Fashion shops want a window figure that makes passers-by stop. They need a life-size animated mannequin of a man that walks on the spot, with hips and knees moving as in a real stride. A display operator will own the figures, rent them to shops, and repair them itself with ordinary hand tools and parts from trade counters.

The figure has a plain featureless head and a mirror-bright skin. No joint line may run along a limb. The front view should stay free. Shop staff dress it in normal menswear and shoes, so hands and arms must come off and go back on quickly. Staff pose the arms; only the legs need power.

It stands indoors, in dry or damp shop air, out of the public's normal reach. Staff can still put a hand near it. It must stop at once on command, and must not restart by itself when a stop is released or the mains returns. A certified adapter supplies it.

The maker is a display and shopfitting firm with metal, wood and plastics workshops, a paint shop and electronics assembly, and the usual outside moulders, casters, machinists and platers.

| Need | Target or limit |
|---|---|
| Volume | 200 a year |
| Figure, crown to sole | 1.75 to 1.95 m |
| Overall height | 2.25 m at most |
| Base on the floor | 750 x 750 mm at most |
| Mass, undressed | 85 kg at most |
| Pace | 25 full strides a minute |
| Swing | hip 35° or more, knee 28° or more |
| Clothing | 3 kg, including 0.5 kg per shoe |
| Free height under the bare sole | 80 mm or more |
| Push on a foot while dressing | 100 N, backward or sideways, no damage |
| Closing gaps | 25 mm or more (ISO 13854) or shut to fingers; otherwise 140 N at most (ISO/TS 15066) |
| Tilt without tipping | 10° |
| Supply | 24 V DC, 75 W |
| Duty | 10 h a day, 300 days a year |

# The design

**1. What the stride and the dresser ask**

The duty is 25 x 60 x 10 x 300 = 4.5 million strides a year, so the hips need rolling bearings. The hard load is the dresser's. 100 N sideways at the foot, 943 mm below the hip, makes 94 N m there. About 1.04 m below the support it makes 104 N m.

**2. Holding a figure whose feet must both be free**

A rod into one foot would stop that leg from walking. A post behind the figure would stand in the path of the feet. They pass about 66 mm apart, so even a 40 mm post would leave 13 mm a side, a finger trap.

I hang the figure by the waist from a post at its right. The post's inner face is 268 mm from the middle and the thigh reaches about 170 mm, which leaves about 98 mm.

- The post is 70 x 40 x 3 mm steel tube and the support arm 45 x 45 x 3 mm. Figure, drive and clothes weigh about 26 kg, which adds 73 N m to the 104. The post then sees 177 N m / 8,190 mm³ = 22 MPa.
- Four M10 bolts join the post to a welded bracket.
- A 640 x 640 x 10 mm steel slab, 32 kg, keeps the centre of mass low.

**3. One motor or four**

A motor at each joint would send the knee cables across the hips 4.5 million times a year, and the legs would need synchronising. One crankshaft fixes the timing mechanically, and no wire crosses a leg joint. The price is a single gait.

- **Hip:** a 30 mm crank drives an 88 mm rocker through a 136 mm link, with 160 mm between the axes. This gives 40° of swing, from 14° back to 26° forward. The two cranks are half a turn apart.
- **Knee:** a free-swinging shin would change its timing with every shoe. Instead, a return crank rocks an idler on the hip axis, and a pushrod inside the thigh works the shin. The knee moves from 3° to 35°, nearly straight going back and bent coming forward.

**4. Torque, and a drive that gives way**

| Point | Needed | Available |
|---|---|---|
| Crankshaft | 2.3 N m walking in shoes (estimate, to be tested) | 4 N m, set by a slip hub |
| Motor output | 4 x 20/36 = 2.2 N m | 5 N m rated |
| Belt | 4 N m / 28.6 mm = 140 N | 15 mm wide, 5 mm pitch |

A 24 V, 50 W worm gearmotor turns at 45 rpm. The 20:36 belt brings that to 25 rpm. The worm holds the legs, so there is no brake. In mid-stride the hub slips at roughly 12 to 13 N at a foot. Near the crank's dead centres it hardly limits the force, so the hip gaps need guarding by shape.

The pushrod pulls through a spring of 65 to 97 N with 21 mm stroke. On the 41 mm shin lever that gives 2.7 to 4 N m. A finger caught at the front of the knee therefore meets a spring, not the crank.

**5. Carrying a sideways push**

- **Hip bearings:** two 6002 bearings per hip, 47 mm apart: 94 N m / 0.047 m = 2.0 kN, against a static rating of 2.85 kN.
- **Hip axle:** 15 mm, 42CrMo4: 94,000 / 331 = 284 MPa. The quenched and tempered steel yields above 700.
- **Hip rocker:** 8 mm S355 plate, bent out of its plane. At its upper bolt, 90 N m / 405 mm³ = 220 MPa, against 355. Across the two lower hub screws, their holes and the bore leave only 17 mm of plate: 93 N m / 181 mm³ = 514 MPa, if the hub's flange takes no share. That share must be worked out, or the plate made thicker, before release.
- **Thigh bar:** 25 x 25 x 2 mm tube, about 135 MPa at its lower M8 holes, against 235.
- **Frame and waist:** two 5 mm side plates hang through a 6 mm waist plate. A 12 mm clamp plate under the support arm reaches in to the frame, 51 mm below the waist plate, and takes the sideways moment as a push or pull.
- **Shin:** its top is clamped between steel plates of 3 and 4 mm, which spread the load towards the walls.

**6. A seamless skin that swells**

Two half-shells per limb would show a glued joint under a mirror finish. Rotational moulding in PA6 gives closed, hollow limbs with 3 mm walls without costly pressure tooling at 200 sets. The hanging left arm has 4 mm. The parting line is scraped flush before priming.

Damp nylon grows. The lower thigh screw therefore stands in a slot, and the torso's keyholes have 1.25 mm clearance all round. Hands are sintered PA12, because their separate fingers would not mould hollow.

**7. Fingers at hips and knees**

The thigh's rim is trimmed to stay 25 mm off the pelvis. A fixed black hood surrounds the hip links, though its lower slots are still open, and a cap on each thigh covers the idler. Both are round about the hip, so their running gaps stay constant. They are printed PETG, 2.4 mm thick.

The front of the knee must stay open to bend, and closes to about 13 mm. There I rely on the knee spring.

**8. Dressing and posing**

A hand comes off after a 90° twist. An arm comes off after one M8 screw is loosened with a 4 mm key through the back. Disc springs hold the shoulder by friction, and stops keep the left hand off the moving thigh. If the left arm hung 5° further back, a turned hand would come within an estimated 10 mm of the thigh, so the lower stop holds it forward. With the leg fully forward, the wrist's axis then passes 218 mm from the thigh's middle. The thigh takes 80 mm of that and the turned hand 93 mm: 218 - 80 - 93 = 45 mm. The torso turns 7° onto four sprung studs, and one screw locks it.

**9. Power and stopping**

Inlet, fuse, speed knob, switch, start and stop buttons sit on one panel in the back of the post. The stop button breaks the 24 V supply. A self-holding relay then needs the start button. One cable runs up the post and through the arm to the board beside the motor.

**Making**

- Plates: laser-cut, then drilled, reamed or tapped. The shapes stay flat, with bends only in the base cover and knee brackets.
- Post, arm and thigh bars: sawn tube, drilled in jigs.
- Shafts, hubs, studs and spacers: turned; bearing journals ground. Cranks milled with their pins in one piece, with broached squares.
- Blocks: sawn or milled aluminium, anodised.
- Bought: gearmotor, belt, pulleys, slip hub, 6002 bearings, M8 rod ends, bushes, disc springs, switches and screws.

**Assembly and service**

1. Build the base, bracket and post; fit the cable and panel.
2. Build frame, motor, belt and crankshaft on the waist plate; bolt it to the arm with the clamp plate.
3. Fit cranks, hubs, links and pushrods, then thigh bars, caps and hood.
4. Slide on the thigh shells, pin the shins, and turn one slow cycle.
5. Close the pelvis, lock on the torso, fit the arms.

Lifting off the torso opens up motor and board. A new belt needs the right side plate off, which is the slowest repair.

**Check against the brief**

- Volume, 200 a year: the chosen processes suit it, but capacity isn't shown. About 4 figures a week need 36 moulded shells; the moulder and the finisher must still be asked.
- Crown to sole: met, about 1.86 m. Overall height: met, 2.02 m.
- Base: met, 650 x 650 mm. The feet swing beyond its front and back edges, so that floor must stay clear.
- Mass: 70 to 75 kg estimated; to be weighed.
- Pace and swing: met, 25 strides a minute, hip 40°, knee 32°.
- Clothing: within the torque estimate; to be tested.
- Height under the sole: met. Even with the thigh vertical and the toe pointing straight down, 1,137 - 463 - 538 - 22 = 114 mm remains.
- 100 N at a foot: bearings, axle and thigh bar hold by the sums above; the rocker stays open at its hub screws; the knee hinge and the shin's moulded top are to be tested. A backward push puts an estimated 150 MPa in the waist plate; to be tested.
- Closing gaps: missed at the hood. A hand forced into its lower slots can touch moving links. Before release, the slots must be shut to fingers through the whole swing. A shutter on the thigh would have to reach 78° from the thigh bar, and outside the hood it would run into the bulge round the rocker. Its shape, its running gaps and its way in at assembly are still to be worked out; the model shows the slots open. The left hand, however it is turned, stays an estimated 45 mm off the moving thigh. A finger in the knee gap should see about 87 N, or 105 N with a shoe on; to be tested.
- Tilt: the centre of mass is about 0.5 m up and 240 mm inside the nearest line of feet. 10° moves it 88 mm. Met by estimate, to be tested.
- Supply: met, the bridge limits itself to 2.9 A, or 70 W.
- Stop and restart: the circuit provides it; the controller is still to be tested on its board.
- Duty: to be tested. Motor brushes, rod ends and the idler and knee bushes are the main wearing parts.
- Damp air: open for the blackened and bare steel. Blackening alone hardly stops rust, and the crankshaft and hip axle are bare; an oil or coating has yet to be chosen.

design.py (build123d, millimetres) builds the pieces and their assembly, and ends with product, the parts list, where each made piece names the folder of its shop programs. Its other words: bodies: what moves as one, the first standing still; joins: how the copies of a body hold; joints: a tree, each at 0 in the pose drawn; holds_by: the pair that keeps a setting, or hand, or load; stops: copies that meet at the end of a range; loops: pins that close a linkage; couples: gears, screws, belts and cables; springs: their two ends; cables: drawn only; order: each copy with the way it comes from, and how far; show: about six seconds of the product at work; carries: the load of its use; yearly: how many are made in a year; spec: the ratings, loads, sizes and flows of such a product; turn: leaves its place by turning; drives: what moves each axis; tools: tool points with their payload. Part 1 of 4:

FILE: design.py
"""Walking display mannequin: one gearmotor works both hips and both knees of a figure that hangs from a side post."""

import functools
import math
from bisect import bisect
from itertools import accumulate

from build123d import *

# The figure faces -X. Its right side, with the post, is +Y. Angles turn about +Y, so a positive one swings a leg forward.
RIGHT, LEFT = SIDES = (1, -1)
BREAK = 0.5  # lead-in chamfer on bores, spigots and shaft ends
PITCH = {3: 0.5, 4: 0.7, 5: 0.8, 6: 1, 8: 1.25, 10: 1.5}
CLEAR = {3: 3.4, 4: 4.5, 5: 5.5, 6: 6.6, 8: 9, 10: 11}
SUNK, SUNK_DEEP = 2.24, 0.2  # head of an ISO 10642 screw, in diameters, and how far it lies under the face

# ---- Stand
BASE, BASE_X, BASE_TOP, SKIRT, COVER_T, COVER_R, CORNER_GAP = 650, 40, 22, 20, 2, 1, 0.2
SLAB, SLAB_T, SLAB_R = 640, 10, 6  # steel plate under the cover
PAD_D, PAD_H, PAD_SEAT, PAD_PITCH = 40, 10, 4, 570
POST_X, POST_DEEP, POST_WALL, POST_R, POST_Y, POST_TOP, CAP_T = 70, 40, 3, 4, 288, 1262, 3
FOOT_X, FOOT_DEEP, FOOT_T = 80, 84, 3
BRACKET_TOP, BRACE_W, BRACE_SLOPE = 135, 30, 50
BRACE_SCREW_X = 100
BOLT_X, BOLT_Z = 20, (41, 116)
PLUG_X, PLUG_DEEP, PLUG_H, TAP_DEEP, PLUG_HOLE = 60, 30, 110, 22, 13  # tapped block in the foot of the post; its screw floats in a wide hole
BEAM, BEAM_WALL, BEAM_R = 45, 3, 4  # the support arm
BEAM_END, BEAM_SCREW_X, BEAM_SCREW_Y, CLAMP_L, CLAMP_T = 97, 11, (107, 135), 44, 12
STRUT_X, STRUT_W, STRUT_TAP, STRUT_ROOT = 24, 22, 14, 120  # the clamp plate reaches on between the links to the frame
STRUT_NECK, STRUT_HEAD, STRUT_BLEND = 14, 20, 8  # past its tapped head it is cut back for the rocker
ARM_SLEEVE_L, ARM_SLEEVE_HOLE = BEAM - BEAM_WALL - 0.1, 12.2  # sleeves drop through the top wall, so that the bolts can't crush the tube
PANEL_Z, PANEL_W, PANEL_H, PANEL_T, PANEL_SCREWS = 530, 32, 220, 2, 206  # switch panel in the back of the post
WINDOW_W, WINDOW_H, WINDOW_R = 26, 188, 5
INLET_AT, FUSE_AT, KNOB_AT, SWITCH_AT, START_AT, STOP_AT = -78, -50, -16, 14, 42, 75  # up the panel
START_HOLE, START_TRAVEL = 12.2, 1.5
INLET_HOLE, FUSE_HOLE, SWITCH_HOLE, STOP_HOLE, STOP_TRAVEL, SWITCH_TIP = 16.2, 12.2, 20, 16.2, 4, 10
KNOB_HOLE, KNOB_TAB, KNOB_TAB_HOLE, KNOB_LIFT, KNOB_TURN = 7.3, 7.8, 3, 7.5, 150  # speed knob
CABLE_D, BUSHING_HOLE, RISER_X = 6, 12, 73
CLIP_T, CLIP_REACH, CLIP_LEGS, WAIST_CLIP, FRAME_CLIP = 1.2, 11, 2.6, (77, 52), (45, 196)  # P-clips keep the cable off the links
POST_Z = BASE_TOP + FOOT_T
POST_L = POST_TOP - CAP_T - POST_Z
BRACKET_Y = POST_Y - POST_DEEP
BRACE_L = (BRACKET_TOP - BASE_TOP - BRACE_W / 2 / math.cos(math.radians(BRACE_SLOPE))) / math.sin(math.radians(BRACE_SLOPE))
BRACE_X = POST_X / 2 + BRACE_L * math.cos(math.radians(BRACE_SLOPE))
PLUG_Y = POST_Y - POST_DEEP / 2 + POST_WALL + PLUG_DEEP / 2
BEAM_L = POST_Y - POST_DEEP / 2 - BEAM_END
BASE_SCREWS, PLUG_SCREW = [(i * BRACE_SCREW_X, BRACKET_Y) for i in (0, 1, -1)], (0, PLUG_Y)
PADS = [(BASE_X + i * PAD_PITCH / 2, k * PAD_PITCH / 2) for i in (-1, 1) for k in (-1, 1)]
BEAM_SCREWS = [(i * BEAM_SCREW_X, y) for y in BEAM_SCREW_Y for i in (-1, 1)]
BEAM_MID = sum(BEAM_SCREW_Y) / 2
BOLTS = [(i * BOLT_X, z) for z in BOLT_Z for i in (-1, 1)]

# ---- Axes of the legs
WAIST_Z, WAIST_T, WAIST_WIDE, WAIST_DEEP, TONGUE_Y = 1262, 6, 276, 194, 171
HIP_X, HIP_Z, LEG_Y, THIGH_L = 10, 1137, 95, 463
CRANK_RISE, CRANK_R, HIP_LINK, ROCKER_R, ROCKER_SET = 160, 30, 136, 88, -38  # crank and rocker: the hip swings from -14 to 26 degrees
# The knee runs a quarter of a stride ahead of the hip: the leg goes back straight, at 3 degrees, and comes forward bent by 35
RETURN_ARM, RETURN_SET, KNEE_LINK, IDLER_R, PUSHROD = 46, 180, 142, 42, 472.5  # return crank, idler and pushrod
CRANK_ANGLE = 115  # of the right crank in this stride; the left one is opposite
SHIN_SLOPE, SHIN_DROP = 28, 19  # the shin's top face leans back, and lies this far under the knee pivot
LEVER_X, LEVER_Z = -41, 4  # pushrod pin from the knee pivot, along and square to that face
WAIST_UNDER = WAIST_Z - WAIST_T
BEAM_Z = WAIST_UNDER - BEAM / 2
STRUT_Z = WAIST_UNDER - BEAM - CLAMP_T / 2
CRANK_Z = HIP_Z + CRANK_RISE

# ---- Waist plate, frame and drive
WELL_X, WELL_Y, WELL_R = (-48, 72), (19.5, 95), (5, 14)  # two wells in the waist plate for frame, cranks and links
PELVIS_SCREWS = [(-45, 102), (-70, 0), (-45, -102), (66, 102), (92, 0), (66, -102)]
LOCK_R, LOCK_ANGLES, LOCK_TURN = 117, (80, 110, 260, 290), 7  # twist lock about the waist's middle
LOCK_NECK, LOCK_ENTRY = 9, 19.5  # keyholes, 1.25 clear all round: damp nylon carries them 0.9 outward
LOCK_STEM, LOCK_HOLE, LOCK_COLLAR, LOCK_CLIP = 5, 5.2, (6.5, 2.2), (3.2, 7, 0.6)  # with the torso off, a stud rests on its collar; E-clip DIN 6799: groove, outside and sheet
LOCK_HEAD, LOCK_FACE, LOCK_RAMP, LOCK_HEAD_T = 17, 12, 1.6, 3  # its head rides up on a floor of 2.2 to 3.8
LOCK_SPRING = {"wire": 1.2, "outer": 8, "active_coils": 6, "free_length": 18, "fitted_length": 13.5}  # and presses it down with 41 to 59 N
LOCK_WASHER, CLIP_PLAY, CLIP_END = (10, 5.3, 1), 0.05, 2
TORSO_SCREW, TORSO_SCREW_HOLE = (-64, -52), 10  # a screw keeps the torso from turning back
FRAME_Y, FRAME_T, FRAME_R = 20, 5, 10  # inner face, thickness and corners of the side plates
FRAME_EDGE = [(22, -22), (52, 90), (52, 200), (40, 225), (40, 380)]  # half their outline, from the hip axis
BLOCK_L, BLOCK_H, BLOCK_X, BLOCK_SCREWS, BLOCK_STUDS, BLOCK_TAP, TOP_BLOCK_Z = 32, 20, 33, 18, 20, 17, 318  # cross blocks
AXLE_BLOCK_H, AXLE_BLOCK_UNDER, AXLE_BLOCK_UP, AXLE_PLAY, AXLE_SHORT = 55, 18, 26, 0.04, 1.5  # the axle ends short, so that its screws clamp all inner rings and sleeves
AXLE_WASHER = (23, 8.4, 4)  # DIN 6340
DOWEL_D, DOWEL_L = 6, 16  # the hip axle and a spring dowel in the top block line the two side plates up
BEARING_D, BEARING_OD, BEARING_W, BEARING_RING, BEARING_LIP = 15, 32, 9, 20.4, 27  # 6002-2RS
BEARING_SEAT, SLIDING_SEAT = BEARING_OD - 0.02, BEARING_OD + 0.02  # N7 and H7
BEARING_SPRING = (31.6, 26.4, 0.4, 1.6)  # wave washer behind each crank bearing: outside, bore, sheet and fitted height; free it is 3 high
HUB_D, HUB_PLAY, FLANGE_D, FLANGE_PCD, HOUSING_FLANGE, HOUSING_L = 40, 0.05, 62, 50, 4, 13
HUB_L, HUB_FLANGE, HUB_CLOCK, SPACER_D, SPACER_BORE, SPACER_L = 56, 6, 30, 20, 15.2, 4
SQUARE, SQUARE_PLAY, END_GAP, END_TAP, END_WASHER = 12, 0.04, 0.5, 16, (18, 4)  # driving squares, which end short of their washers
CRANK_T, CRANK_W, CRANK_RECESS, COLLAR_L = 12, 28, (19, 2), 5
BIG_END_D, BIG_END_T, BIG_END_L, BIG_END_W, BIG_END_LIP = 44, 12, 62, 16, 2  # the hip link's eye on the crank pin
PIN_D, PRESS, SLIP, CROSS_PIN = 8, 0.04, 0.03, 3
RETURN_T, RETURN_TIP, ROCKER_T, ROCKER_W, ROCKER_FOOT, IDLER_T, IDLER_BOSS, IDLER_TIP = 8, 18, 8, 24, 32, 10, 42, 18
ROCKER_BOW = (64, 18)  # elbow of the rocker's arm, along and across it: the arm stays 25 off the strut (ISO 13854)
BALL_W, BALL_D, EYE_D, EYE_W, EYE_L, EYE_NECK, EYE_HEX, EYE_TAP = 12, 15.88, 22, 9, 36, 12.5, (14, 5), 16  # female rod end M8, ISO 12240-4
STUD_EYE_D, STUD_L, STUD_THREAD, STUD_IN = 24, 42, 25, 12  # male rod end M8, ISO 12240-4
BALL_SPACER_D, BALL_SPACER_L, RETURN_SPACER_L, SLEEVE_BORE = 12, 3, 7, 8.2
HIP_ROD, KNEE_ROD, PUSH_ROD, PUSH_THREAD, ROD_IN = 65, 98, 394, 24, 14  # between the rod ends
# The pushrod straightens the knee through a spring of 65 to 97 N; walking takes up to 36 N.
# The stroke lets the crank go right round with a finger in the knee gap, so only the spring and the shin's weight press on it; bending the knee frees it.
KNEE_SPRING = {"wire": 1.6, "outer": 14, "active_coils": 23, "free_length": 113, "fitted_length": 70}
CASE_D, CASE_BORE, SPRING_BORE, CASE_END, CASE_TAPER, SPRING_STROKE = 20, 16.5, 14.5, 5, 2, 21
CASE_PLUG_L, CASE_PLUG_TAP, PISTON_L, PISTON_PLAY, CASE_PIN, CASE_PIN_Z = 26, 14, 10, 0.1, (4, 22), 21.5
IDLER_BUSH, KNEE_BUSH = (20, 23, 11.5, 30, 1.5), (8, 12, 8, 16, 2)  # flanged bushes: bore, outside, length, flange and its thickness
IDLER_HUB_D, IDLER_HUB_L, IDLER_COLLAR, WELD_GAP, END_FLOAT = 30, 25, 2, 0.3, 0.5  # idler and knee float by so much each way
BELT_PITCH, BELT_W, BELT_TEETH, CRANK_TEETH, MOTOR_TEETH, BELT_SPAN = 5, 15, 70, 36, 20, 104.22  # HTD 5M
PULLEY_L, PULLEY_HUB, PULLEY_RIM, PULLEY_WALL = 28, 8, 1.5, 6
# The crank pulley slips on its hub at SLIP_TORQUE N m. Walking with shoes takes 2.3 N m at most; a foot that is held, or pushed with more than 13 N in mid-stride, slips it.
SLIP_TORQUE, SLIP_L, SLIP_D, SLIP_NOSE, SLIP_SEAT, SLIP_WEB = 4, 32, 44, 22, 32, 6
BELT_LAND, BELT_BACK, TOOTH_IN, TOOTH_R, GROOVE_R = 0.57, 1.2, 1.1, 1.5, 1.7  # from the pitch line
CRANK_KEY, MOTOR_KEY, KEY_L, KEY_Y = (5, 3, 2.3), (4, 2.5, 1.8), 20, -4  # DIN 6885: width, depth in the shaft, depth in the hub
MOTOR_SHAFT, MOTOR_BOSS, MOTOR_PCD, MOTOR_SLIDE, MOTOR_TAP = 12, 22, 51, 6, 12
GEARBOX_D, GEARBOX_H, GEARBOX_LEGS, WORM_OFFSET, CAN_D, CAN_L, CAN_START = 76, 36, 14, 32, 60, 100, 48
BOARD_X, BOARD_Y, BOARD_T, BOARD_R, BOARD_HOLE, BOARD_HOLES, STANDOFF = 72, 70, 1.6, 3, 3.2, (62, 60), 10
BOARD_Z = 338  # from the hip axis: the board lies above the motor's screws
PLUGS = {"supply": (-29, -12), "motor": (27, 15), "sensor": (-10, -30), "panel": (10, -29)}  # four keyed headers, no two alike
SENSOR_X, SENSOR_L, SENSOR_GAP, SENSOR_HOLE = 40, 30, 1, 8.5
MOTOR_Z = CRANK_Z + BELT_SPAN
HIP, CRANK, MOTOR = (HIP_X, HIP_Z), (HIP_X, CRANK_Z), (HIP_X, MOTOR_Z)
MOTOR_SCREWS = [(MOTOR_PCD / 2 * math.cos(math.radians(a)), MOTOR_PCD / 2 * math.sin(math.radians(a))) for a in (90, 210, 330)]
BOARD_SCREWS = [(i * BOARD_HOLES[0] / 2, k * BOARD_HOLES[1] / 2) for i in (-1, 1) for k in (-1, 1)]
BLOCKS = [(-BLOCK_X, WAIST_UNDER - BLOCK_H / 2 - HIP_Z), (BLOCK_X, WAIST_UNDER - BLOCK_H / 2 - HIP_Z), (0, TOP_BLOCK_Z)]
FRAME_SCREWS = [(x + i * BLOCK_SCREWS / 2, z) for x, z in [*BLOCKS, (0, AXLE_BLOCK_UP)] for i in (-1, 1)]
BLOCK_TOPS = [(HIP_X + i * BLOCK_X, k * BLOCK_STUDS / 2) for i in (-1, 1) for k in (-1, 1)]
LOCK_STUDS = [(HIP_X + LOCK_R * math.cos(math.radians(a)), LOCK_R * math.sin(math.radians(a))) for a in LOCK_ANGLES]
LOCK_SEAT = -WAIST_T - LOCK_SPRING["fitted_length"] - LOCK_WASHER[2]  # of the E-clip, from the top of the waist plate
LOCK_END = LOCK_SEAT - LOCK_CLIP[2] - CLIP_END
# Where each layer of the linkage begins, or the middle of a link or pushrod, from the middle plane outward
FRAME_OUT = FRAME_Y + FRAME_T
HUB_Y = FRAME_OUT + SPACER_L
CRANK_Y = FRAME_OUT + HOUSING_FLANGE + SPACER_L
BIG_END_Y = CRANK_Y + CRANK_T + COLLAR_L
HIP_LINK_Y = BIG_END_Y - BIG_END_LIP + BIG_END_T / 2
ROCKER_Y = HIP_LINK_Y + BALL_W / 2 + BALL_SPACER_L
RETURN_Y = BIG_END_Y + BEARING_W + SPACER_L
KNEE_LINK_Y = RETURN_Y + RETURN_T + RETURN_SPACER_L + BALL_W / 2
IDLER_Y = KNEE_LINK_Y + BALL_W / 2 + BALL_SPACER_L
PUSHROD_Y = IDLER_Y + IDLER_T + BALL_SPACER_L + BALL_W / 2
SLEEVE_Y = HUB_Y + HUB_L + SPACER_L
SLEEVE_END = IDLER_Y + IDLER_HUB_L + IDLER_BUSH[4] + END_FLOAT
AXLE_END = SLEEVE_END - AXLE_SHORT
SQUARE_L = CRANK_T - CRANK_RECESS[1]
SHAFT_END = CRANK_Y + SQUARE_L - END_GAP
PIN_END = RETURN_Y + RETURN_T - END_GAP - CRANK_Y
SPRING_Z = CASE_PLUG_L + PISTON_L
CASE_L = SPRING_Z + KNEE_SPRING["fitted_length"] + CASE_END

# ---- Thigh bar and knee
BAR, BAR_WALL, BAR_TOP, BAR_END, BAR_BOLTS, BAR_SPACER_D, BAR_SPACER_HOLE = 25, 2, -28, -438, (-44, -78), 14, 14.2  # from the hip axis
BAR_R, SPIGOT_R = 4, 3  # corners of the tube to EN 10219, and of the spigot in it; the weld bead lies on the outer side
SHELL_SCREWS, SHELL_SEAT, SHELL_SPOT = (-96, -317), -80, 11
SHELL_SWELL = 2  # the lower screw stands in a slot, so much longer upward, since the nylon swells
STAY_T, STAY_STEM, STAY_EAR, STAY_PLAY, STAY_ARM, STAY_TAP, STAY_HEAD_HOLE = 10, 9, 5, 0.4, 60, 15, 9
STAY_NOSE, STAY_PADS = (76.7, 77), ([(69, -27, -31), (68.5, 27, 31)], [(67.5, -26.5, -30), (70, 27, 17)])  # upper and lower stay, from the bar: forward, outward and a pad's angle
KNEE_BLOCK_T, KNEE_EYE, KNEE_SPIGOT, KNEE_SCREWS, KNEE_NOSE, KNEE_STOP = 20, 22, (20.5, 45), (36, 58), (25, 8), -3
KNEE_W, KNEE_T, KNEE_CHEEK, LEVER_TIP, KNEE_FRONT, KNEE_HEEL, KNEE_BACK, KNEE_TONGUE = 52, 3, 24, 20, -52, 24, 52, 37
KNEE_TAB = 12  # top of the tab that closes the front of the knee
PIVOT_L, PIVOT_HOLE, LEVER_PIN_D, LEVER_PIN_L, LEVER_PIN_TAP, LEVER_SLOT = 50, 6.2, 12, 39, 18, 2
SHIN_SCREWS, SHIN_MIDDLE = [(x, k * 13) for x in (-40, 44) for k in (-1, 1)], (4, 3)
# They clamp the shin's top between two steel plates, which take a knock on the foot out to the shin's walls
SHIN_PLATE = (116, 84, 3)
SHIN_BACKING, SHIN_SLOT = (110, 79, 4), (14, 81, 3)  # the inner one is posted through a slot
BUMPER_X, BUMPER_D, BUMPER_H = -20, 10, 3
KNEE_UNDER = SHIN_PLATE[2] - SHIN_DROP
KNEE_INSIDE = KNEE_W / 2 - KNEE_T
BAR_Y = LEG_Y + BAR / 2 - BAR_WALL - KNEE_BLOCK_T / 2
BAR_SPACER_L = BAR_Y + BAR / 2 - BAR_WALL - ROCKER_Y - ROCKER_T  # through the inner wall, so that the bolt can't crush the tube
KNEE_BLOCK_W = 2 * (KNEE_INSIDE - KNEE_BUSH[4] - END_FLOAT)
CHEEK_HOLES = [(1, 0, 0, PIN_D), (-1, 0, 0, PIVOT_HOLE), (1, LEVER_X, LEVER_Z, SLEEVE_BORE), (-1, LEVER_X, LEVER_Z, LEVER_PIN_D)]  # outer (1) or inner cheek, x, z and diameter

# ---- Hip guards, from the hip axis. A fixed hood shuts in the links of both hips, and a cap on each thigh the idler and the pushrod's eye.
# Both are round about the hip, so their gaps to the thigh and the pelvis stay as they are through the stride.
HOOD_R, HOOD_Y, HOOD_X, HOOD_TOP, HOOD_WALL, HOOD_SEAM = 66, (44, 96), (-48, 32), 108, 2.4, 0.8  # drum, and the knee link's shaft above it
LOBE, LOBE_Y, LOBE_R = [(-HOOD_WALL, -28), (80, -22), (108, 13), (96, 50), (66, 108)], (37, 76), 20  # round the rocker and the hip link
HOOD_PLAY, HOOD_SLOTS, HOOD_RIB = 1.5, (-52, 62), 9  # rocker and thigh bar swing in two slots, whose ends stay 25 from the bar
IDLER_WINDOW, IDLER_WINDOW_R = (-5, 3), 49
HOOD_BRIDGE, BRIDGE_Z, HOOD_FOOT, HOOD_SCREWS, HOOD_SEAT, HOOD_TAP = (39, 58), {-1: (4, 30), 1: (-22, 30)}, (39.4, 22), (10, 13), 4.2, 10  # each half is screwed to the axle block
HIP_CAP, HIP_CAP_R, HIP_CAP_Y, HIP_CAP_BEVEL, HIP_CAP_BLEND, HIP_CAP_SKIRT = (-6, 3), 54, (99.5, 133), 18, 12, 31
HIP_CAP_SCREWS, HIP_CAP_RIB, HIP_CAP_RIB_END = (-33, -61), (9, 14), 24  # two feet under a rib stand on the thigh bar

# ---- Shoulders and wrists
SHOULDER_Y, SHOULDER_RISE = 175, 372  # seam from the middle plane, axis above the waist
SEAM_R, ARMPIT_R = 66, 110
PLATE_D, PLATE_T, SOCKET_D, SOCKET_L, GLUE = 64, 1.5, 40, 58, 0.2
ARM_PLATE_D, ARM_PLATE_T, SPIGOT_D, SPIGOT_L = 78, 2, 58, 11  # the stub's wide foot spreads a pull on the arm over the shell
STUB_SCREWS_R, STUB_SCREWS, CUFF_SCREWS_R, CUFF_SCREWS, FLANGE_PILOT = 34, (85, 205, 325), 16.5, (60, 180, 300), 2.3  # three screws back up the glue of each flange
TIE_D, TIE_WALL, TIE_SEAT, TIE_PLAY = 30, 2, 20, 1  # a tube from socket to socket keeps that pull from bending the torso's wall
TIE_L = 2 * (SHOULDER_Y + PLATE_T - SOCKET_L + TIE_SEAT - TIE_PLAY)
# The arm goes on anywhere in its swing. A cone-point screw, turned through a hole in the back, wedges its stud inward, and three disc springs draw the friction ring home with 450 N: 4.7 N m
STUB_D, STUB_L, STUB_SEAT = 20, 21, 25
DRAW_D, DRAW_BORE, DRAW_HEAD, DRAW_END, FRICTION_RING = 12, 12.1, (18, 3), 40, (56, 44, 1)
DRAW_Z, DRAW_GROOVE, DRAW_SCREW, DRAW_ACCESS = 32, (7, 2.4), (60, 2), 10  # floor of the stud's V-groove; length and point of the screw, ISO 4027 M8
DRAW_CLIP, DRAW_CLIP_Z = (9, 18.5, 1.1), 22.5  # an E-clip keeps the stud in an arm that is off
DISC, DISC_FITTED, DISCS, CORK_SQUEEZE = (25, 12.2, 0.7, 1.6), 1.25, 3, 0.1  # DIN 2093 C 25: outside, bore, sheet and free height
SWING_R, SWING_PIN, SWING_SLOT = 15, (6, 16, 11), (6.4, 5)  # stop pin and its slot
SWEEP, SWING_TOP = 50, {RIGHT: 20, LEFT: 55}
ARM_REST = {RIGHT: 0, LEFT: 5}  # the left arm rests on its lower stop, so far forward that a turned hand stays over 25 off the moving thigh (ISO 13854)
SWING_ARC = SWEEP - math.degrees((SWING_SLOT[0] - SWING_PIN[0]) / SWING_R)
STUB_BACK = -ARM_PLATE_T - SPIGOT_L
DRAW_DEEP = DRAW_Z - FRICTION_RING[2]
DRAW_SEAT = STUB_BACK - DISCS * DISC_FITTED
WRIST_D, WRIST_SEAM = 54, 0.5
WRIST = {RIGHT: (-222, 40, -28, -32), LEFT: (-107, -61, -468, 202)}  # x, y and z from the shoulder, lean of the forearm
ARM_YAW = {RIGHT: 30, LEFT: 0}
CUFF_D, CUFF_L, CUFF_FLANGE, CUFF_T, CUFF_GAP, CUFF_SLOT = 24, 14, 42, 2, 1.9, (4, 8.5)  # keyhole socket
WRIST_DISC = (20, 10.2, 0.5, 1.15)  # two of DIN 2093 C 20 press the hand with 160 N: 0.4 N m
PEG_D, PEG_IN, PEG_OUT, PEG_PIN, UNLOCK = 10, 22, 18, 12, 90
PEG_PIN_Z = CUFF_T - CUFF_L - CROSS_PIN / 2

WALL, HAND_WALL, HAND_RIB, COVE = 3, 2.5, 2, 1.5
ARM_WALL = {RIGHT: 3, LEFT: 4}  # the hanging arm has twice the leverage on its shoulder
# A row is one section: front x, front z, back x, back z, y0, y1, fullness in front and behind (2 is an ellipse), place of its widest line.
# A muscle is a ridge or a furrow: the side that it faces, its two ends (across, z), its width and its height.
TORSO = [
    (-87, -12, 108, -12, -139, 139, 2.3, 2.3, 0.5),
    (-86, 30, 104, 30, -136, 136, 2.3, 2.3, 0.5),
    (-80, 95, 96, 95, -130, 130, 2.3, 2.3, 0.5),  # waist
    (-85, 170, 103, 170, -142, 142, 2.4, 2.4, 0.5),
    (-93, 235, 113, 235, -156, 156, 2.4, 2.6, 0.5),
    (-98, 290, 117, 290, -169, 169, 2.4, 2.6, 0.52),  # chest
    (-96, 335, 113, 335, -184, 184, 2.2, 2.4, 0.5),
    (-90, 375, 104, 380, -192, 192, 2, 2.2, 0.49),
    (-81, 406, 91, 420, -188, 188, 1.9, 2, 0.48),  # shoulders
    (-76, 424, 80, 448, -163, 163, 1.8, 1.8, 0.5),
    (-76, 437, 68, 470, -118, 118, 1.7, 1.7, 0.56),
    (-81, 450, 52, 490, -78, 78, 1.8, 1.8, 0.57),
    (-87, 468, 33, 510, -59, 59, 2, 2, 0.52),
    (-90, 490, 18, 533, -53, 53, 2, 2, 0.5),  # neck
    (-94, 509, 11, 553, -52, 52, 2, 2, 0.5),
    (-106, 519, 10, 566, -53, 53, 2, 2, 0.5),
    (-130, 521, 9, 575, -57, 57, 1.9, 2, 0.5),
    (-151, 525, 10, 584, -61, 61, 1.7, 2, 0.5),  # chin and jaw
    (-162, 541, 12, 597, -66, 66, 1.8, 2, 0.5),
    (-171, 576, 17, 620, -71, 71, 1.9, 2, 0.5),
    (-177, 620, 24, 650, -75, 75, 2, 2.1, 0.52),
    (-177, 665, 26, 680, -76, 76, 2.1, 2.1, 0.52),  # brow
    (-166, 705, 17, 710, -69, 69, 2.1, 2.1, 0.52),
    (-141, 735, -6, 737, -52, 52, 2.1, 2.1, 0.5),
    (-109, 752, -39, 752, -27, 27, 2, 2, 0.5),
    (-78, 757, -70, 757, -3, 3, 2, 2, 0.5),  # crown
]
TORSO_MUSCLES = [
    ("front", 52, 305, 96, 312, 56, 11), ("front", 42, 248, 90, 244, 24, 8), ("front", 90, 244, 134, 282, 22, 3),  # chest
    ("front", 45, 213, 98, 213, 14, -3), ("front", 98, 213, 142, 252, 14, -2), ("front", 0, 70, 0, 395, 13, -3),  # the furrows round it
    ("front", 30, 178, 48, 174, 24, 3.5), ("front", 30, 122, 46, 120, 22, 3.5), ("front", 28, 68, 42, 66, 22, 3), ("front", 78, 190, 70, 36, 16, -2.5),  # belly
    ("front", 24, 424, 112, 440, 13, 4), ("front", 52, 452, 84, 455, 13, -3), ("front", 0, 438, 0, 444, 14, -4),  # collar bone and its hollows
    ("front", 16, 456, 36, 505, 13, 3), ("front", 0, 61, 0, 63, 8, -2),  # neck tendon and navel
    ("back", 0, 40, 0, 430, 19, -6), ("back", 76, 370, 82, 300, 42, 7), ("back", 36, 50, 42, 190, 24, 4),  # spine, shoulder blade and loin
]
NECK_SEAM, NECK_SLOPE, NECK_GROOVE = (-41, 529), 20, (1, 0.4, 62)  # the line where head and neck meet: its width, its depth and a radius outside the neck
FLOOR_X, FLOOR_Y, FLOOR_R = (-46, 84), 100, 50  # opening in the torso's floor
PELVIS = [  # widest over the hip axis, where the two halves part
    (front, z, back, z, -wide, wide, front_n, back_n, (HIP_X - front) / (back - front)) for z, front, back, wide, front_n, back_n in [
        (12, -86, 106, 137, 2.3, 2.3),
        (-35, -88, 114, 143, 2.3, 2.3),
        (-85, -88, 126, 152, 2.2, 2.4),
        (-135, -87, 138, 163, 2.1, 2.5),
        (-180, -88, 141, 166, 2, 2.5),
        (-208, -84, 128, 156, 2, 2.5),
        (-227, -66, 95, 120, 2.1, 2.3),
        (-237, -30, 50, 60, 2, 2),
        (-241, 8, 12, 3, 2, 2),
    ]
]
PELVIS_MUSCLES = [("front", 0, -165, 0, -200, 26, 10), ("front", 118, -30, 60, -100, 18, -2), ("back", 0, -80, 0, -205, 20, -7), ("back", 60, -140, 64, -170, 50, 4)]
CROTCH_FOOT, CROTCH_LEAN, CROTCH_H, CROTCH_END = (15, -260), 11, 143, -44  # the crotch turns in at both sides: y and z under that wall, its lean and height, x of its rear edge
GUARD_X, GUARD_W, GUARD_H, GUARD_T, GUARD_EDGE, GUARD_UP, GUARD_SCREWS = -52, 44, 88, 3, 8, 96, 74  # a black plate is screwed behind it
ARCH_KNEE, ARCH_FRONT, ARCH_R = 160, [(84, -83), (125, -77), (200, -77)], 20  # leg opening from the front: up the crotch, then y, z
ARCH_SIDE, ARCH_SIDE_R, BUTTOCK_Y, BUTTOCK_Z = [(-10, -77), (52, -77), (101, -126), (130, -205)], 50, 90, -192  # and from the side, round the buttock: x, z
SEAM_WINDOW, TIE_SCREW_Z, TIE_ACCESS, BEAM_GAP = (125, -212), -222, 11, 1  # each half keeps a flange at the seam, and a screw joins them in the crotch
CAP_NOTCH = (26, -76)  # in that flange, for each hip cap: diameter and z
TOP_WINDOW, TOP_WINDOW_R = {-1: [(-38, 122), (-38, 92), (-60, 76)], 1: [(58, 122), (58, 92), (83, 70)]}, 6  # inner edge of the flange under the waist plate
RIVET_HOLE, RIVET_HEAD = 7, 1  # of the rivet nuts in the flanges
CLIP_NOTCH, SCREW_NOTCH = (26, 12), 13  # in it, for the cable clip and the torso's screw
CROTCH_THINNING, GUARD_COAT = 0.3, 0.08  # the moulded wall is thinner at the bottom; powder coat under the guard
THIGH = [
    (-54, 45, 36, 45, -44, 36, 2.2, 2.1, 0.52),
    (-68, 0, 54, 0, -58, 50, 2.2, 2.1, 0.52),
    (-77, -50, 64, -50, -68, 63, 2.1, 2.1, 0.54),
    (-81, -110, 69, -110, -71, 72, 2.1, 2.1, 0.54),
    (-82, -180, 72, -180, -74, 73, 2.1, 2.1, 0.53),
    (-82, -260, 70, -260, -70, 72, 2.1, 2.1, 0.51),
    (-80, -340, 60, -340, -61, 68, 2.1, 2.1, 0.5),
    (-78, -400, 51, -400, -55, 61, 2.2, 2.2, 0.5),
    (-73, -428, 45, -428, -49, 54, 2.3, 2.3, 0.5),
    (-66, -444, 39, -444, -44, 46, 2.4, 2.4, 0.5),
    (-58, -455, 32, -455, -37, 38, 2.4, 2.4, 0.5),
]
THIGH_MUSCLES = [("-y", -22, -330, -20, -385, 26, 3), ("-y", -25, -170, 15, -360, 18, -2), ("+y", -10, -170, -14, -300, 34, 2), ("+y", 28, -170, 18, -400, 16, -2)]
THIGH_RIM, THIGH_END = [(-100, -157, 0), (-49, -157, 15), (-25, -31, 20), (31, -16, 30), (62, 20, 15), (100, 20, 0)], -443
RIM_NOTCH, RIM_NOTCH_R, RIM_NOTCH_BLEND = (5, -70), 15, 6  # the back is cut lower, to stay as far off the hip guard
SHIN = [
    (-44, 27, 30, -13, -28, 34, 2.3, 2.3, 0.5),
    (-60, 15, 46, -42, -42, 47, 2.3, 2.3, 0.5),  # knee
    (-65, -10, 53, -64, -47, 54, 2.2, 2.2, 0.5),
    (-62, -60, 59, -98, -52, 56, 2, 2.2, 0.52),
    (-58, -130, 57, -148, -55, 52, 1.9, 2.2, 0.54),  # calf
    (-54, -200, 45, -205, -53, 45, 1.9, 2.1, 0.52),
    (-50, -280, 33, -280, -49, 33, 1.9, 2, 0.5),
    (-47, -350, 27, -350, -44, 22, 2, 2, 0.5),
    (-47, -397, 28, -409, -44, 16, 2, 1.9, 0.48),  # ankle
    (-54, -423, 35, -454, -47, 14, 2, 2, 0.48),
    (-64, -437, 43, -488, -51, 14, 2, 2.3, 0.52),
    (-73, -444, 29, -509, -54, 13, 2, 2.7, 0.58),  # heel
    (-84, -451, -22, -510, -56, 15, 2, 3, 0.64),
    (-103, -459, -79, -507, -58, 19, 2, 3, 0.66),
    (-136, -469, -129, -507, -62, 24, 2.1, 3, 0.62),  # ball of the foot
    (-169, -476, -166, -505, -60, 18, 2.3, 2.8, 0.55),
    (-190, -478, -189, -504, -53, 1, 2.3, 2.4, 0.5),
    (-199, -482, -199, -500, -42, -14, 2, 2, 0.5),
    (-202, -488, -202, -494, -33, -25, 2, 2, 0.5),  # toe
]
SHIN_RIM = 4  # blend round its top face
SHIN_MUSCLES = [
    ("-y", 18, -110, 16, -175, 30, 4), ("+y", 18, -100, 14, -150, 30, 3), ("-y", -26, -90, -16, -300, 15, -1.5),  # calf and shin bone
    ("-y", -12, -424, -12, -430, 16, 4), ("+y", -4, -432, -4, -440, 15, 4), ("-y", -40, -499, -85, -497, 20, -3),  # ankle bones and arch
]
ARM = {
    RIGHT: [
        (4, 59, 12, 59, -8, 0, 2, 2, 0.5),
        (-18, 51, 37, 52, -32, 20, 2, 2, 0.5),
        (-34, 27, 56, 32, -46, 37, 2.1, 2.1, 0.5),
        (-43, -3, 62, -10, -42, 47, 2.1, 2.1, 0.5),  # shoulder
        (-54, -35, 51, -59, -23, 60, 2.1, 2.1, 0.5),
        (-74, -67, 21, -107, -2, 78, 2.1, 2.1, 0.5),
        (-93, -99, -10, -154, 14, 93, 2.1, 2.1, 0.5),
        (-103, -118, -43, -193, 28, 107, 2.1, 2.1, 0.5),
        (-111, -125, -80, -222, 39, 116, 2.1, 2, 0.5),
        (-118, -127, -120, -231, 43, 119, 2.1, 1.9, 0.5),  # elbow
        (-125, -123, -155, -204, 39, 113, 2.1, 2.1, 0.5),
        (-135, -110, -183, -166, 31, 104, 2.1, 2.1, 0.5),
        (-155, -78, -208, -120, 23, 91, 2.1, 2.1, 0.5),
        (-182, -42, -230, -72, 15, 75, 2, 2, 0.5),
    ],
    LEFT: [
        (-4, 61, 4, 61, -2, 6, 2, 2, 0.5),
        (-30, 54, 28, 54, -28, 30, 2, 2, 0.5),
        (-49, 35, 43, 35, -52, 36, 2.1, 2.1, 0.5),
        (-58, 0, 48, 0, -68, 31, 2.1, 2.1, 0.5),  # shoulder
        (-58, -40, 47, -40, -75, 15, 2.1, 2.1, 0.5),
        (-55, -80, 46, -80, -77, -2, 2.1, 2.1, 0.5),
        (-58, -130, 47, -130, -80, -5, 2.1, 2.1, 0.5),
        (-55, -188, 41, -192, -81, -6, 2.1, 2.1, 0.5),
        (-48, -238, 28, -252, -80, -8, 2.1, 2.1, 0.5),  # elbow
        (-59, -278, 20, -306, -83, -12, 2.1, 2.1, 0.5),
        (-79, -332, -7, -362, -85, -19, 2.1, 2.1, 0.5),
        (-110, -405, -54, -429, -86, -29, 2, 2, 0.5),
    ],
}
ARM_MUSCLES = {
    RIGHT: [("+y", 6, 10, -4, -55, 36, 2), ("+y", -45, -55, -20, -115, 14, -2), ("-y", -20, -115, -60, -165, 15, -2)],
    LEFT: [("-y", 0, 10, -2, -60, 36, 3), ("-y", -45, -70, -4, -125, 14, -2), ("-y", 44, -70, 4, -125, 14, -2), ("-y", 4, -130, 4, -230, 14, -2), ("-y", -12, -265, -40, -330, 22, 3)],
}
PALM = {
    RIGHT: [(-20, 14, 33, 12, -26, 24, 2, 2, 0.5), (-12, 34, 48, 28, -24, 20, 2.1, 2.1, 0.5), (-1, 60, 76, 52, -15, 22, 2.3, 2.2, 0.5), (12, 86, 96, 78, 3, 35, 2.5, 2.5, 0.5),
            (19, 106, 103, 100, 19, 44, 2.6, 2.6, 0.5), (27, 119, 98, 116, 26, 43, 2.4, 2.4, 0.5), (44, 123, 84, 122, 32, 38, 2, 2, 0.5)],
    LEFT: [(-29, 14, 24, 14, -23, 27, 2, 2, 0.5), (-36, 34, 22, 34, -17, 27, 2.1, 2.1, 0.5), (-48, 58, 22, 60, -12, 28, 2.3, 2.2, 0.5), (-61, 80, 16, 88, -10, 23, 2.5, 2.3, 0.5),
           (-66, 95, 7, 108, -8, 17, 2.6, 2.6, 0.5), (-61, 108, 0, 123, -3, 15, 2.4, 2.4, 0.5), (-48, 116, -14, 126, 4, 10, 2, 2, 0.5)],
}
HAND_LIE, POWDER_HOLE, POWDER_R = {RIGHT: (10, -10, 10), LEFT: (10, 15, -5)}, 8, 16  # how a hand lies in the powder bed, and the powder's three ways out
FINGERS = {  # thumb first; at each joint x, y, z and radius
    RIGHT: [
        [(24, -3, 28, 11), (52, -10, 54, 19), (74, -15, 79, 16), (91, -22, 105, 11), (102, -23, 128, 9)],
        [(66, 14, 72, 8), (95, 30, 104, 12), (113, 36, 145, 10), (110, 26, 164, 8), (105, 16, 176, 7)],
        [(52, 16, 76, 8), (73, 35, 111, 11), (71, 37, 155, 10), (69, 13, 165, 9), (67, -7, 160, 7)],
        [(37, 16, 76, 7), (51, 37, 111, 10), (45, 35, 154, 9), (42, 12, 165, 8), (40, -6, 165, 7)],
        [(22, 13, 72, 6), (28, 33, 105, 10), (20, 32, 142, 9), (15, 13, 149, 8), (7, 2, 143, 7)],
    ],
    LEFT: [
        [(0, 6, 38, 12), (15, 16, 70, 18), (26, 29, 100, 14), (27, 41, 126, 11), (24, 48, 144, 9)],
        [(-2, 4, 70, 7), (-3, 0, 112, 11), (-10, 4, 156, 9), (-9, 24, 178, 8), (-9, 41, 190, 7)],
        [(-17, 4, 72, 6), (-25, 0, 114, 10), (-31, 8, 159, 9), (-30, 31, 178, 8), (-29, 51, 188, 7)],
        [(-31, 5, 70, 6), (-44, 3, 107, 9), (-51, 16, 150, 9), (-51, 36, 170, 8), (-51, 53, 180, 7)],
        [(-40, 7, 66, 5), (-61, 9, 98, 9), (-69, 22, 132, 8), (-71, 36, 149, 7), (-72, 49, 159, 6)],
    ],
}


# ---------------------------------------------------------------- Sculpting
def eased(rows, count, columns):
    """count rows at even steps on fair curves through the given ones; the first columns set the step."""
    steps = [math.dist(a[:columns], b[:columns]) ** 0.75 for a, b in zip(rows, rows[1:])]
    rates = [[(v - u) / h for u, v in zip(a, b)] for a, b, h in zip(rows, rows[1:], steps)]
    slopes = [rates[0], *([(p * k + q * h) / (h + k) for p, q in zip(a, b)] for a, b, h, k in zip(rates, rates[1:], steps, steps[1:])), rates[-1]]
    ends, out = [0, *accumulate(steps)], []
    for i in range(count):
        s = i * ends[-1] / (count - 1)
        k = min(bisect(ends, s), len(steps)) - 1
        t, h = (s - ends[k]) / steps[k], steps[k]
        out.append([(1 + 2 * t) * (1 - t) ** 2 * a + t * (1 - t) ** 2 * h * p + t * t * (3 - 2 * t) * b + t * t * (t - 1) * h * q for a, b, p, q in zip(rows[k], rows[k + 1], slopes[k], slopes[k + 1])])
    return out


def outline(row, count):
    """count points at even steps round one section, from its back round by +y."""
    front_x, front_z, back_x, back_z, y0, y1, front_n, back_n, widest = row
    fine = []
    for k in range(241):
        c, s = math.cos(k * math.pi / 120), math.sin(k * math.pi / 120)
        n = back_n if c > 0 else front_n
        r = (abs(c) ** n + abs(s) ** n) ** (-1 / n)
        u = widest + r * c * (1 - widest if c > 0 else widest)
        fine.append((front_x + (back_x - front_x) * u, (y0 + y1 + (y1 - y0) * r * s) / 2, front_z + (back_z - front_z) * u))
    run = [0, *accumulate(math.dist(a, b) for a, b in zip(fine, fine[1:]))]
    spots = [(bisect(run, s := run[-1] * k / count) - 1, s) for k in range(count)]
    return [Vector(*(a + (b - a) * (s - run[i]) / (run[i + 1] - run[i]) for a, b in zip(fine[i], fine[i + 1]))) for i, s in spots]


def normals(net):
    """The outward direction at each point of a net of sections."""
    last, count = len(net) - 1, len(net[0])
    ways = [[(ring[(k + 1) % count] - ring[k - 1]).cross(net[min(i + 1, last)][k] - net[max(i - 1, 0)][k]).normalized() for k in range(count)] for i, ring in enumerate(net)]
    mid = last // 2
    outward = 1 if ways[mid][0].dot(net[mid][0] - net[mid][count // 2]) > 0 else -1
    return [[way * outward for way in ring] for ring in ways]


def swelling(point, way, muscles):
    """How far the muscles lift the skin at this point."""
    lift = 0
    for side, u0, z0, u1, z1, width, height in muscles:
        facing, u = {"front": (-way.X, point.Y), "back": (way.X, point.Y), "+y": (way.Y, point.X), "-y": (-way.Y, point.X)}[side]
        if facing > 0:
            t = min(max(((u - u0) * (u1 - u0) + (point.Z - z0) * (z1 - z0)) / ((u1 - u0) ** 2 + (z1 - z0) ** 2), 0), 1)
            lift += height * math.tanh(2.5 * facing) ** 2 * math.exp(-(math.dist((u, point.Z), (u0 + t * (u1 - u0), z0 + t * (z1 - z0))) / width) ** 2)
    return lift


def sections(rows, muscles, along, around, wall=0):
    """The sculpted skin as rings of points, or with wall the room inside it."""
    plain = [outline(row, around) for row in eased(rows, along, 6)]
    net = [[p + way * swelling(p, way, muscles) for p, way in zip(*pair)] for pair in zip(plain, normals(plain))]
    if wall:
        net = [[p - way * wall for p, way in zip(*pair)] for pair in zip(net, normals(net))]
    for end in (0, -1):  # the two end sections stay flat
        shift = sum((p - q for p, q in zip(net[end], plain[end])), Vector()) / around
        square = (plain[end][0] - plain[end][around // 2]).cross(Vector(0, 1, 0)).normalized()
        net[end] = [p - square * (p - q - shift).dot(square) for p, q in zip(net[end], plain[end])]
    return net


def closed_curve(ring, start=0):
    """Two splines that run into each other, through a ring of points."""
    n, half, edges = len(ring), len(ring) // 2, []
    for pace, first in ((1, start), (2, start + half)):
        ways = [((ring[(k + 1) % n] - ring[(k - 1) % n]) * 8 - ring[(k + 2) % n] + ring[(k - 2) % n]) / (12 * pace) for k in (first, first + half)]
        edges.append(Edge.make_spline([ring[(first + k) % n] for k in range(half + 1)], ways, parameters=[k * pace for k in range(half + 1)], scale=False))
    return Wire(edges)


def skin(rows, muscles, along, around, wall=0, seam=3):
    """The loft through the sections; its two faces meet seam eighths round from the back."""
    return Solid.make_loft([closed_curve(ring, seam * around // 8) for ring in sections(rows, muscles, along, around, wall)])


def both_sides(muscles):
    return [*muscles, *((side, -u0, z0, -u1, z1, width, height) for side, u0, z0, u1, z1, width, height in muscles if u0 or u1)]


def finger(joints, count=14):
    """A round loft through the joints, with a domed tip."""
    path = eased(joints, count, 3)
    centres = [Vector(*p[:3]) for p in path]
    rings = [(c, (centres[min(k + 1, count - 1)] - centres[max(k - 1, 0)]).normalized(), p[3]) for k, (c, p) in enumerate(zip(centres, path))]
    tip, way, r = rings[-1]
    rings += [(tip + way * r * math.sin(math.radians(a)), way, r * math.cos(math.radians(a))) for a in (25, 48, 68, 82)]
    side, wires = Vector(0, -1, 0), []
    for centre, way, r in rings:
        side = (side - way * side.dot(way)).normalized()
        points = [centre + (side * math.cos(k * math.pi / 6) + way.cross(side) * math.sin(k * math.pi / 6)) * r for k in range(12)]
        wires.append(closed_curve(points))
    return Solid.make_loft(wires)


def wrist_row(x, y, z, lean, past):
    """The round section that lies past the wrist face by so much."""
    s, c = math.sin(math.radians(lean)), math.cos(math.radians(lean))
    x, z, r = x + past * s, z + past * c, WRIST_D / 2
    return (x + r * c, z - r * s, x - r * c, z + r * s, y - r, y + r, 2, 2, 0.5)


def wrist_place(side):
    """The wrist face from the shoulder; its z points along the hand."""
    x, y, z, lean = WRIST[side]
    return Rot(0, 0, ARM_YAW[side]) * Pos(x, y, z) * Rot(0, lean, 0)


def neck_seam():
    level = Plane(Pos(NECK_SEAM[0], 0, NECK_SEAM[1]) * Rot(0, -NECK_SLOPE, 0))
    net, edge = sections(TORSO, both_sides(TORSO_MUSCLES), 80, 72, NECK_GROOVE[1]), []
    for line in zip(*net):
        heights = [level.to_local_coords(p).Z for p in line]
        k = next(i for i, h in enumerate(heights) if h > 0)
        edge.append(line[k] + (line[k - 1] - line[k]) * heights[k] / (heights[k] - heights[k - 1]))
    with BuildPart() as groove:
        extrude(Face(Wire.make_circle(NECK_GROOVE[2], level), [closed_curve(edge, 9)]), NECK_GROOVE[0] / 2, both=True)
    return groove.part

def torso_body(wall=0):
    with BuildPart() as body:
        add(skin(TORSO, both_sides(TORSO_MUSCLES), 80, 72, wall, seam=0))
        with Locations((0, 0, wall)):  # flat at the waist and at both shoulders
            Box(600, 2 * (SHOULDER_Y - wall), 900, align=ON, mode=Mode.INTERSECT)
        if not wall:
            add(neck_seam(), mode=Mode.SUBTRACT)
    return body.part


def arm_body(side, wall=0):
    rows = [*ARM[side], wrist_row(*WRIST[side], 0), wrist_row(*WRIST[side], 14)]
    with BuildPart() as body:
        add(skin(rows, ARM_MUSCLES[side], 52, 32, wall), rotation=(0, 0, ARM_YAW[side]))
        with BuildSketch():  # flat at the shoulder, running out into the armpit
            with Locations((0, -side * ARMPIT_R)):
                Rectangle(SEAM_R, 2 * (ARMPIT_R + wall), align=(Align.MIN, Align.CENTER))
            with Locations((SEAM_R, -side * ARMPIT_R)):
                Circle(ARMPIT_R + wall)
            split(bisect_by=Plane.YZ)
            split(bisect_by=Plane((0, -side * ARMPIT_R / 2, 0), z_dir=(0, side, 0)))
        revolve(axis=Axis.Y, mode=Mode.SUBTRACT)
        with Locations(wrist_place(side) * Pos(0, 0, -wall)):  # and at the wrist
            Box(80, 80, 40, align=ON, mode=Mode.SUBTRACT)
        if wall:  # the melt rounds that corner
            fillet(body.faces().filter_by(GeomType.PLANE).sort_by_distance(wrist_place(side).position)[0].edges(), 2 * COVE)
    return body.part


def shin_body(wall=0):
    with BuildPart() as body:
        add(skin(SHIN, SHIN_MUSCLES, 68, 32, wall))
        with Locations(Rot(0, SHIN_SLOPE, 0) * Pos(0, 0, -SHIN_DROP - wall)):
            Box(200, 200, 60, align=ON, mode=Mode.SUBTRACT)
        fillet(body.faces().filter_by(GeomType.PLANE).sort_by(SortBy.AREA)[-1].edges(), SHIN_RIM - wall)
    return body.part


def thigh_body(wall=0):
    return skin(THIGH, THIGH_MUSCLES, 32, 32, wall)


def thigh_trim(way):
    """What is kept of the thigh's front (-1) or back (1), seen along x."""
    with BuildSketch(Plane.YZ) as kept:
        with BuildLine():
            rim = FilletPolyline(*[(y, z) for y, z, _ in THIGH_RIM], radius=[r for *_, r in THIGH_RIM[1:-1]])
            Polyline(rim @ 1, (THIGH_RIM[-1][0], THIGH_END), (THIGH_RIM[0][0], THIGH_END), rim @ 0)
        make_face()
        if way > 0:
            with Locations(RIM_NOTCH):
                RectangleRounded(100, 100, RIM_NOTCH_R, align=(Align.MAX, Align.MIN), mode=Mode.SUBTRACT)
            ends = kept.vertices(Select.LAST)
            fillet([ends.sort_by(Axis.X)[0], ends.sort_by(Axis.Y)[-1]], RIM_NOTCH_BLEND)
    return kept.sketch


# ---------------------------------------------------------------- Features that many pieces share
ON, UNDER = (Align.CENTER, Align.CENTER, Align.MIN), (Align.CENTER, Align.CENTER, Align.MAX)
ALONG_X, ALONG_Y, FLIP = (0, 90, 0), (90, 0, 0), (180, 0, 0)


def tap_drill(d):
    return round(d - PITCH[d] + 0.01, 1)


def drilled_depth(d, depth):
    return math.ceil(depth + 3 * PITCH[d])


def blind_thread(d, depth):
    """A tapped hole down -z from the current places, with its deeper pilot hole."""
    Cylinder(d / 2, depth, align=UNDER, mode=Mode.SUBTRACT)
    Cylinder(tap_drill(d) / 2, drilled_depth(d, depth), align=UNDER, mode=Mode.SUBTRACT)


def led_in_hole(d):
    CounterSinkHole(d / 2, d / 2 + BREAK, counter_sink_angle=90)


def sunk_hole(d):
    CounterSinkHole(CLEAR[d] / 2, SUNK * d / 2 + SUNK_DEEP, counter_sink_angle=90)


def rims(part, *places):
    """The circular edges at these (diameter, z)."""
    return [e for e in part.edges().filter_by(GeomType.CIRCLE) if any(abs(2 * e.radius - d) < 0.005 and abs(e.arc_center.Z - z) < 0.005 for d, z in places)]


def lever(root_d, tip, tip_d):
    """A tapered arm from a round root at the origin to a round tip, into the current sketch."""
    reach, heading = math.hypot(*tip), math.atan2(tip[1], tip[0])
    spread = math.acos((root_d - tip_d) / 2 / reach)
    ways = [(math.cos(heading + k * spread), math.sin(heading + k * spread)) for k in (-1, 1)]
    roots = [(u * root_d / 2, v * root_d / 2) for u, v in ways]
    tips = [(tip[0] + u * tip_d / 2, tip[1] + v * tip_d / 2) for u, v in ways]
    Circle(root_d / 2)
    Polygon(roots[0], tips[0], tips[1], roots[1], align=None)
    with Locations(tip):
        Circle(tip_d / 2)


def turned(point, angle):
    c, s = math.cos(math.radians(angle)), math.sin(math.radians(angle))
    return (point[0] * c - point[1] * s, point[0] * s + point[1] * c)


def polar(r, angle):
    """x and z of an arm that is turned about +Y from +X."""
    return (r * math.cos(math.radians(angle)), -r * math.sin(math.radians(angle)))


# ---------------------------------------------------------------- Shells
def waist_ring(rows, level, inset, z):
    """A shell's section at its waist flange, made smaller."""
    share = (level - rows[0][1]) / (rows[1][1] - rows[0][1])
    front, _, back, _, y0, y1, *form = (a + (b - a) * share for a, b in zip(*rows[:2]))
    return closed_curve(outline((front + inset, z, back - inset, z, y0 + inset, y1 - inset, *form), 40), 5)


def waist_cove(rows, level, way):
    """The melt fills the corner round a waist flange; way is 1 above it and -1 under it."""
    with BuildPart() as cove:
        with Locations((0, 0, level - way * WALL)):
            Box(600, 600, 3 * COVE + WALL, align=ON if way > 0 else UNDER)
        add(Solid.make_loft([waist_ring(rows, level, WALL + COVE - rise, level + way * rise) for rise in (-1, 3 * COVE + 1)]), mode=Mode.SUBTRACT)
    return cove.part


def make_torso():
    with BuildPart() as torso:
        add(torso_body())
        add(torso_body(WALL) - waist_cove(TORSO, WALL, 1), mode=Mode.SUBTRACT)
        with BuildSketch():  # the drive rises through the floor
            with Locations((sum(FLOOR_X) / 2, 0)):
                RectangleRounded(FLOOR_X[1] - FLOOR_X[0], 2 * FLOOR_Y, FLOOR_R)
            with Locations((HIP_X, 0)):  # keyholes of the twist lock
                for angle in LOCK_ANGLES:
                    SlotArc(CenterArc((0, 0), LOCK_R, angle - LOCK_TURN, LOCK_TURN), LOCK_NECK)
                    with PolarLocations(LOCK_R, 1, angle - LOCK_TURN):
                        Circle(LOCK_ENTRY / 2)
            with Locations(TORSO_SCREW):
                Circle(TORSO_SCREW_HOLE / 2)
        extrude(amount=WALL + 1, mode=Mode.SUBTRACT)
        with Locations(*[(0, side * SHOULDER_Y, SHOULDER_RISE) for side in SIDES]):
            Cylinder((SOCKET_D + GLUE) / 2, 4 * WALL, rotation=ALONG_Y, mode=Mode.SUBTRACT)
        with Locations(*[Location((0, side * (SHOULDER_Y + PLATE_T - DRAW_DEEP), SHOULDER_RISE), ALONG_X) for side in SIDES]):
            Cylinder(DRAW_ACCESS / 2, 150, align=ON, mode=Mode.SUBTRACT)
    return torso.part


def stub_place(side):
    """The stub from the arm's shoulder face; its z points at the torso, and its x at the stop pin."""
    x, z = polar(1, 180 - SWING_TOP[side] + SWEEP / 2)
    return Location(Plane((0, -side * ARM_PLATE_T, 0), x_dir=(x, 0, z), z_dir=(0, -side, 0)))


def cuff_place(side):
    return wrist_place(side) * Location((0, 0, CUFF_T), (0, 0, UNLOCK))


def flange_screws(side):
    """Where their heads lie, on an arm's stub and cuff."""
    return [place * Pos(*turned((r, 0), a)) for place, r, angles in ((stub_place(side), STUB_SCREWS_R, STUB_SCREWS), (cuff_place(side), CUFF_SCREWS_R, CUFF_SCREWS)) for a in angles]


def arm_shell(side):
    with BuildPart() as arm:
        add(arm_body(side))
        add(arm_body(side, ARM_WALL[side]), mode=Mode.SUBTRACT)
        Cylinder((SPIGOT_D + GLUE) / 2, 4 * ARM_WALL[side], rotation=ALONG_Y, mode=Mode.SUBTRACT)
        with Locations(wrist_place(side)):
            Cylinder((CUFF_D + GLUE) / 2, 4 * ARM_WALL[side], mode=Mode.SUBTRACT)
        with Locations(*flange_screws(side)):
            Hole(FLANGE_PILOT / 2, 2 * ARM_WALL[side])
    return arm.part


def make_right_arm():
    return arm_shell(RIGHT)


def make_left_arm():
    return arm_shell(LEFT)


def palm(rows, wall=0):
    return skin([wrist_row(0, 0, 0, 180, -WRIST_SEAM), *rows], [], 18, 24, wall)


def hand(side):
    with BuildPart() as room:
        add(palm(PALM[side][:-2], HAND_WALL))  # knuckles and fingers are solid
        Box(100, 100, 2 * (CUFF_T + CUFF_GAP + HAND_WALL), mode=Mode.SUBTRACT)
        Cylinder(PEG_D / 2 + HAND_WALL, PEG_IN + HAND_WALL, align=ON, mode=Mode.SUBTRACT)  # boss for the peg
        for angle in (0, 60, 120):  # ribs tie it to the wrist's wall
            Box(2 * WRIST_D, HAND_RIB, PEG_IN - HAND_RIB, rotation=(0, 0, angle), align=ON, mode=Mode.SUBTRACT)
    with BuildPart() as part:
        add(palm(PALM[side]))
        for joints in FINGERS[side]:
            add(finger(joints))
        add(room.part, mode=Mode.SUBTRACT)
        Cylinder(CUFF_FLANGE / 2 + 1, CUFF_T + CUFF_GAP, align=ON, mode=Mode.SUBTRACT)  # hides the socket's flange and the springs
        Cylinder((PEG_D + GLUE) / 2, PEG_IN, align=ON, mode=Mode.SUBTRACT)
        with PolarLocations(POWDER_R, 3, 30):
            Hole(POWDER_HOLE / 2, CUFF_T + CUFF_GAP + 2 * HAND_WALL)
    with BuildPart() as lying:
        add(part.part, rotation=HAND_LIE[side])
    return lying.part


def make_right_hand():
    return hand(RIGHT)


def make_left_hand():
    return hand(LEFT)


@functools.cache
def pelvis_body(wall=0):
    return skin(PELVIS, both_sides(PELVIS_MUSCLES), 28, 56, wall, seam=1)


def pelvis_screws(way):
    return [(x, y) for x, y in PELVIS_SCREWS if x * way > 0]


def crotch_place(side, x, up):
    """On the crotch's side wall; its z points out of that wall."""
    y, z = (a + b for a, b in zip(CROTCH_FOOT, turned((0, up), -CROTCH_LEAN)))
    out, down = turned((1, 0), -CROTCH_LEAN)
    return Location(Plane((x, side * y, z), x_dir=(1, 0, 0), z_dir=(0, side * out, down)))


def guard_screws():
    return [crotch_place(side, GUARD_X, GUARD_UP + k * GUARD_SCREWS / 2) for side in SIDES for k in (-1, 1)]


def crotch_recess(wall=0):
    with BuildPart() as recess:
        with Locations(*[crotch_place(side, 0, 0) * Pos(0, 0, -wall) for side in SIDES]):
            Box(300, 2 * (CROTCH_H + wall), 200, align=ON)
        if wall:
            fillet(recess.edges().filter_by(Axis.X).group_by(Axis.Z)[-1], wall + COVE)
    return recess.part


def leg_opening(way):
    """What is cut from the right side of the front (-1) or back (1) half, seen along x."""
    up = ARCH_KNEE if way < 0 else (BUTTOCK_Z - CROTCH_FOOT[1]) / math.cos(math.radians(CROTCH_LEAN))
    _, *knee = crotch_place(RIGHT, 0, up).position
    with BuildSketch(Plane.YZ) as opening:
        with BuildLine():
            edge = FilletPolyline(CROTCH_FOOT, tuple(knee), *(ARCH_FRONT if way < 0 else [(ARCH_FRONT[-1][0], BUTTOCK_Z)]), radius=ARCH_R)
            Polyline(edge @ 1, (ARCH_FRONT[-1][0], CROTCH_FOOT[1]), edge @ 0)
        make_face()
    return opening.sketch


def buttock_opening():
    """What is cut from both sides of the back half, seen along y."""
    with BuildSketch(Plane.XZ) as opening:
        with BuildLine():
            edge = FilletPolyline(*ARCH_SIDE, radius=ARCH_SIDE_R)
            Polyline(edge @ 1, (ARCH_SIDE[0][0], ARCH_SIDE[-1][1]), edge @ 0)
        make_face()
    return opening.sketch


def top_window(way):
    edge = [(HIP_X - 2 * way * TOP_WINDOW_R, TOP_WINDOW[way][0][1]), *TOP_WINDOW[way]]
    with BuildSketch() as window:
        Polygon(*[*edge, *[(x, -y) for x, y in edge[::-1]]][::-way], align=None)
        fillet(window.vertices(), TOP_WINDOW_R)
    return window.sketch


def seam_x(way):
    return HIP_X + way * RIVET_HEAD / 2


def pelvis_block(way, wall=0):
    """The space of one half; the heads of its rivet nuts lie above it and in the seam."""
    return Pos(seam_x(way) + way * (wall + 90), 0, -RIVET_HEAD - wall) * Solid.make_box(180, 400, 280, Plane((-90, -200, -280)))
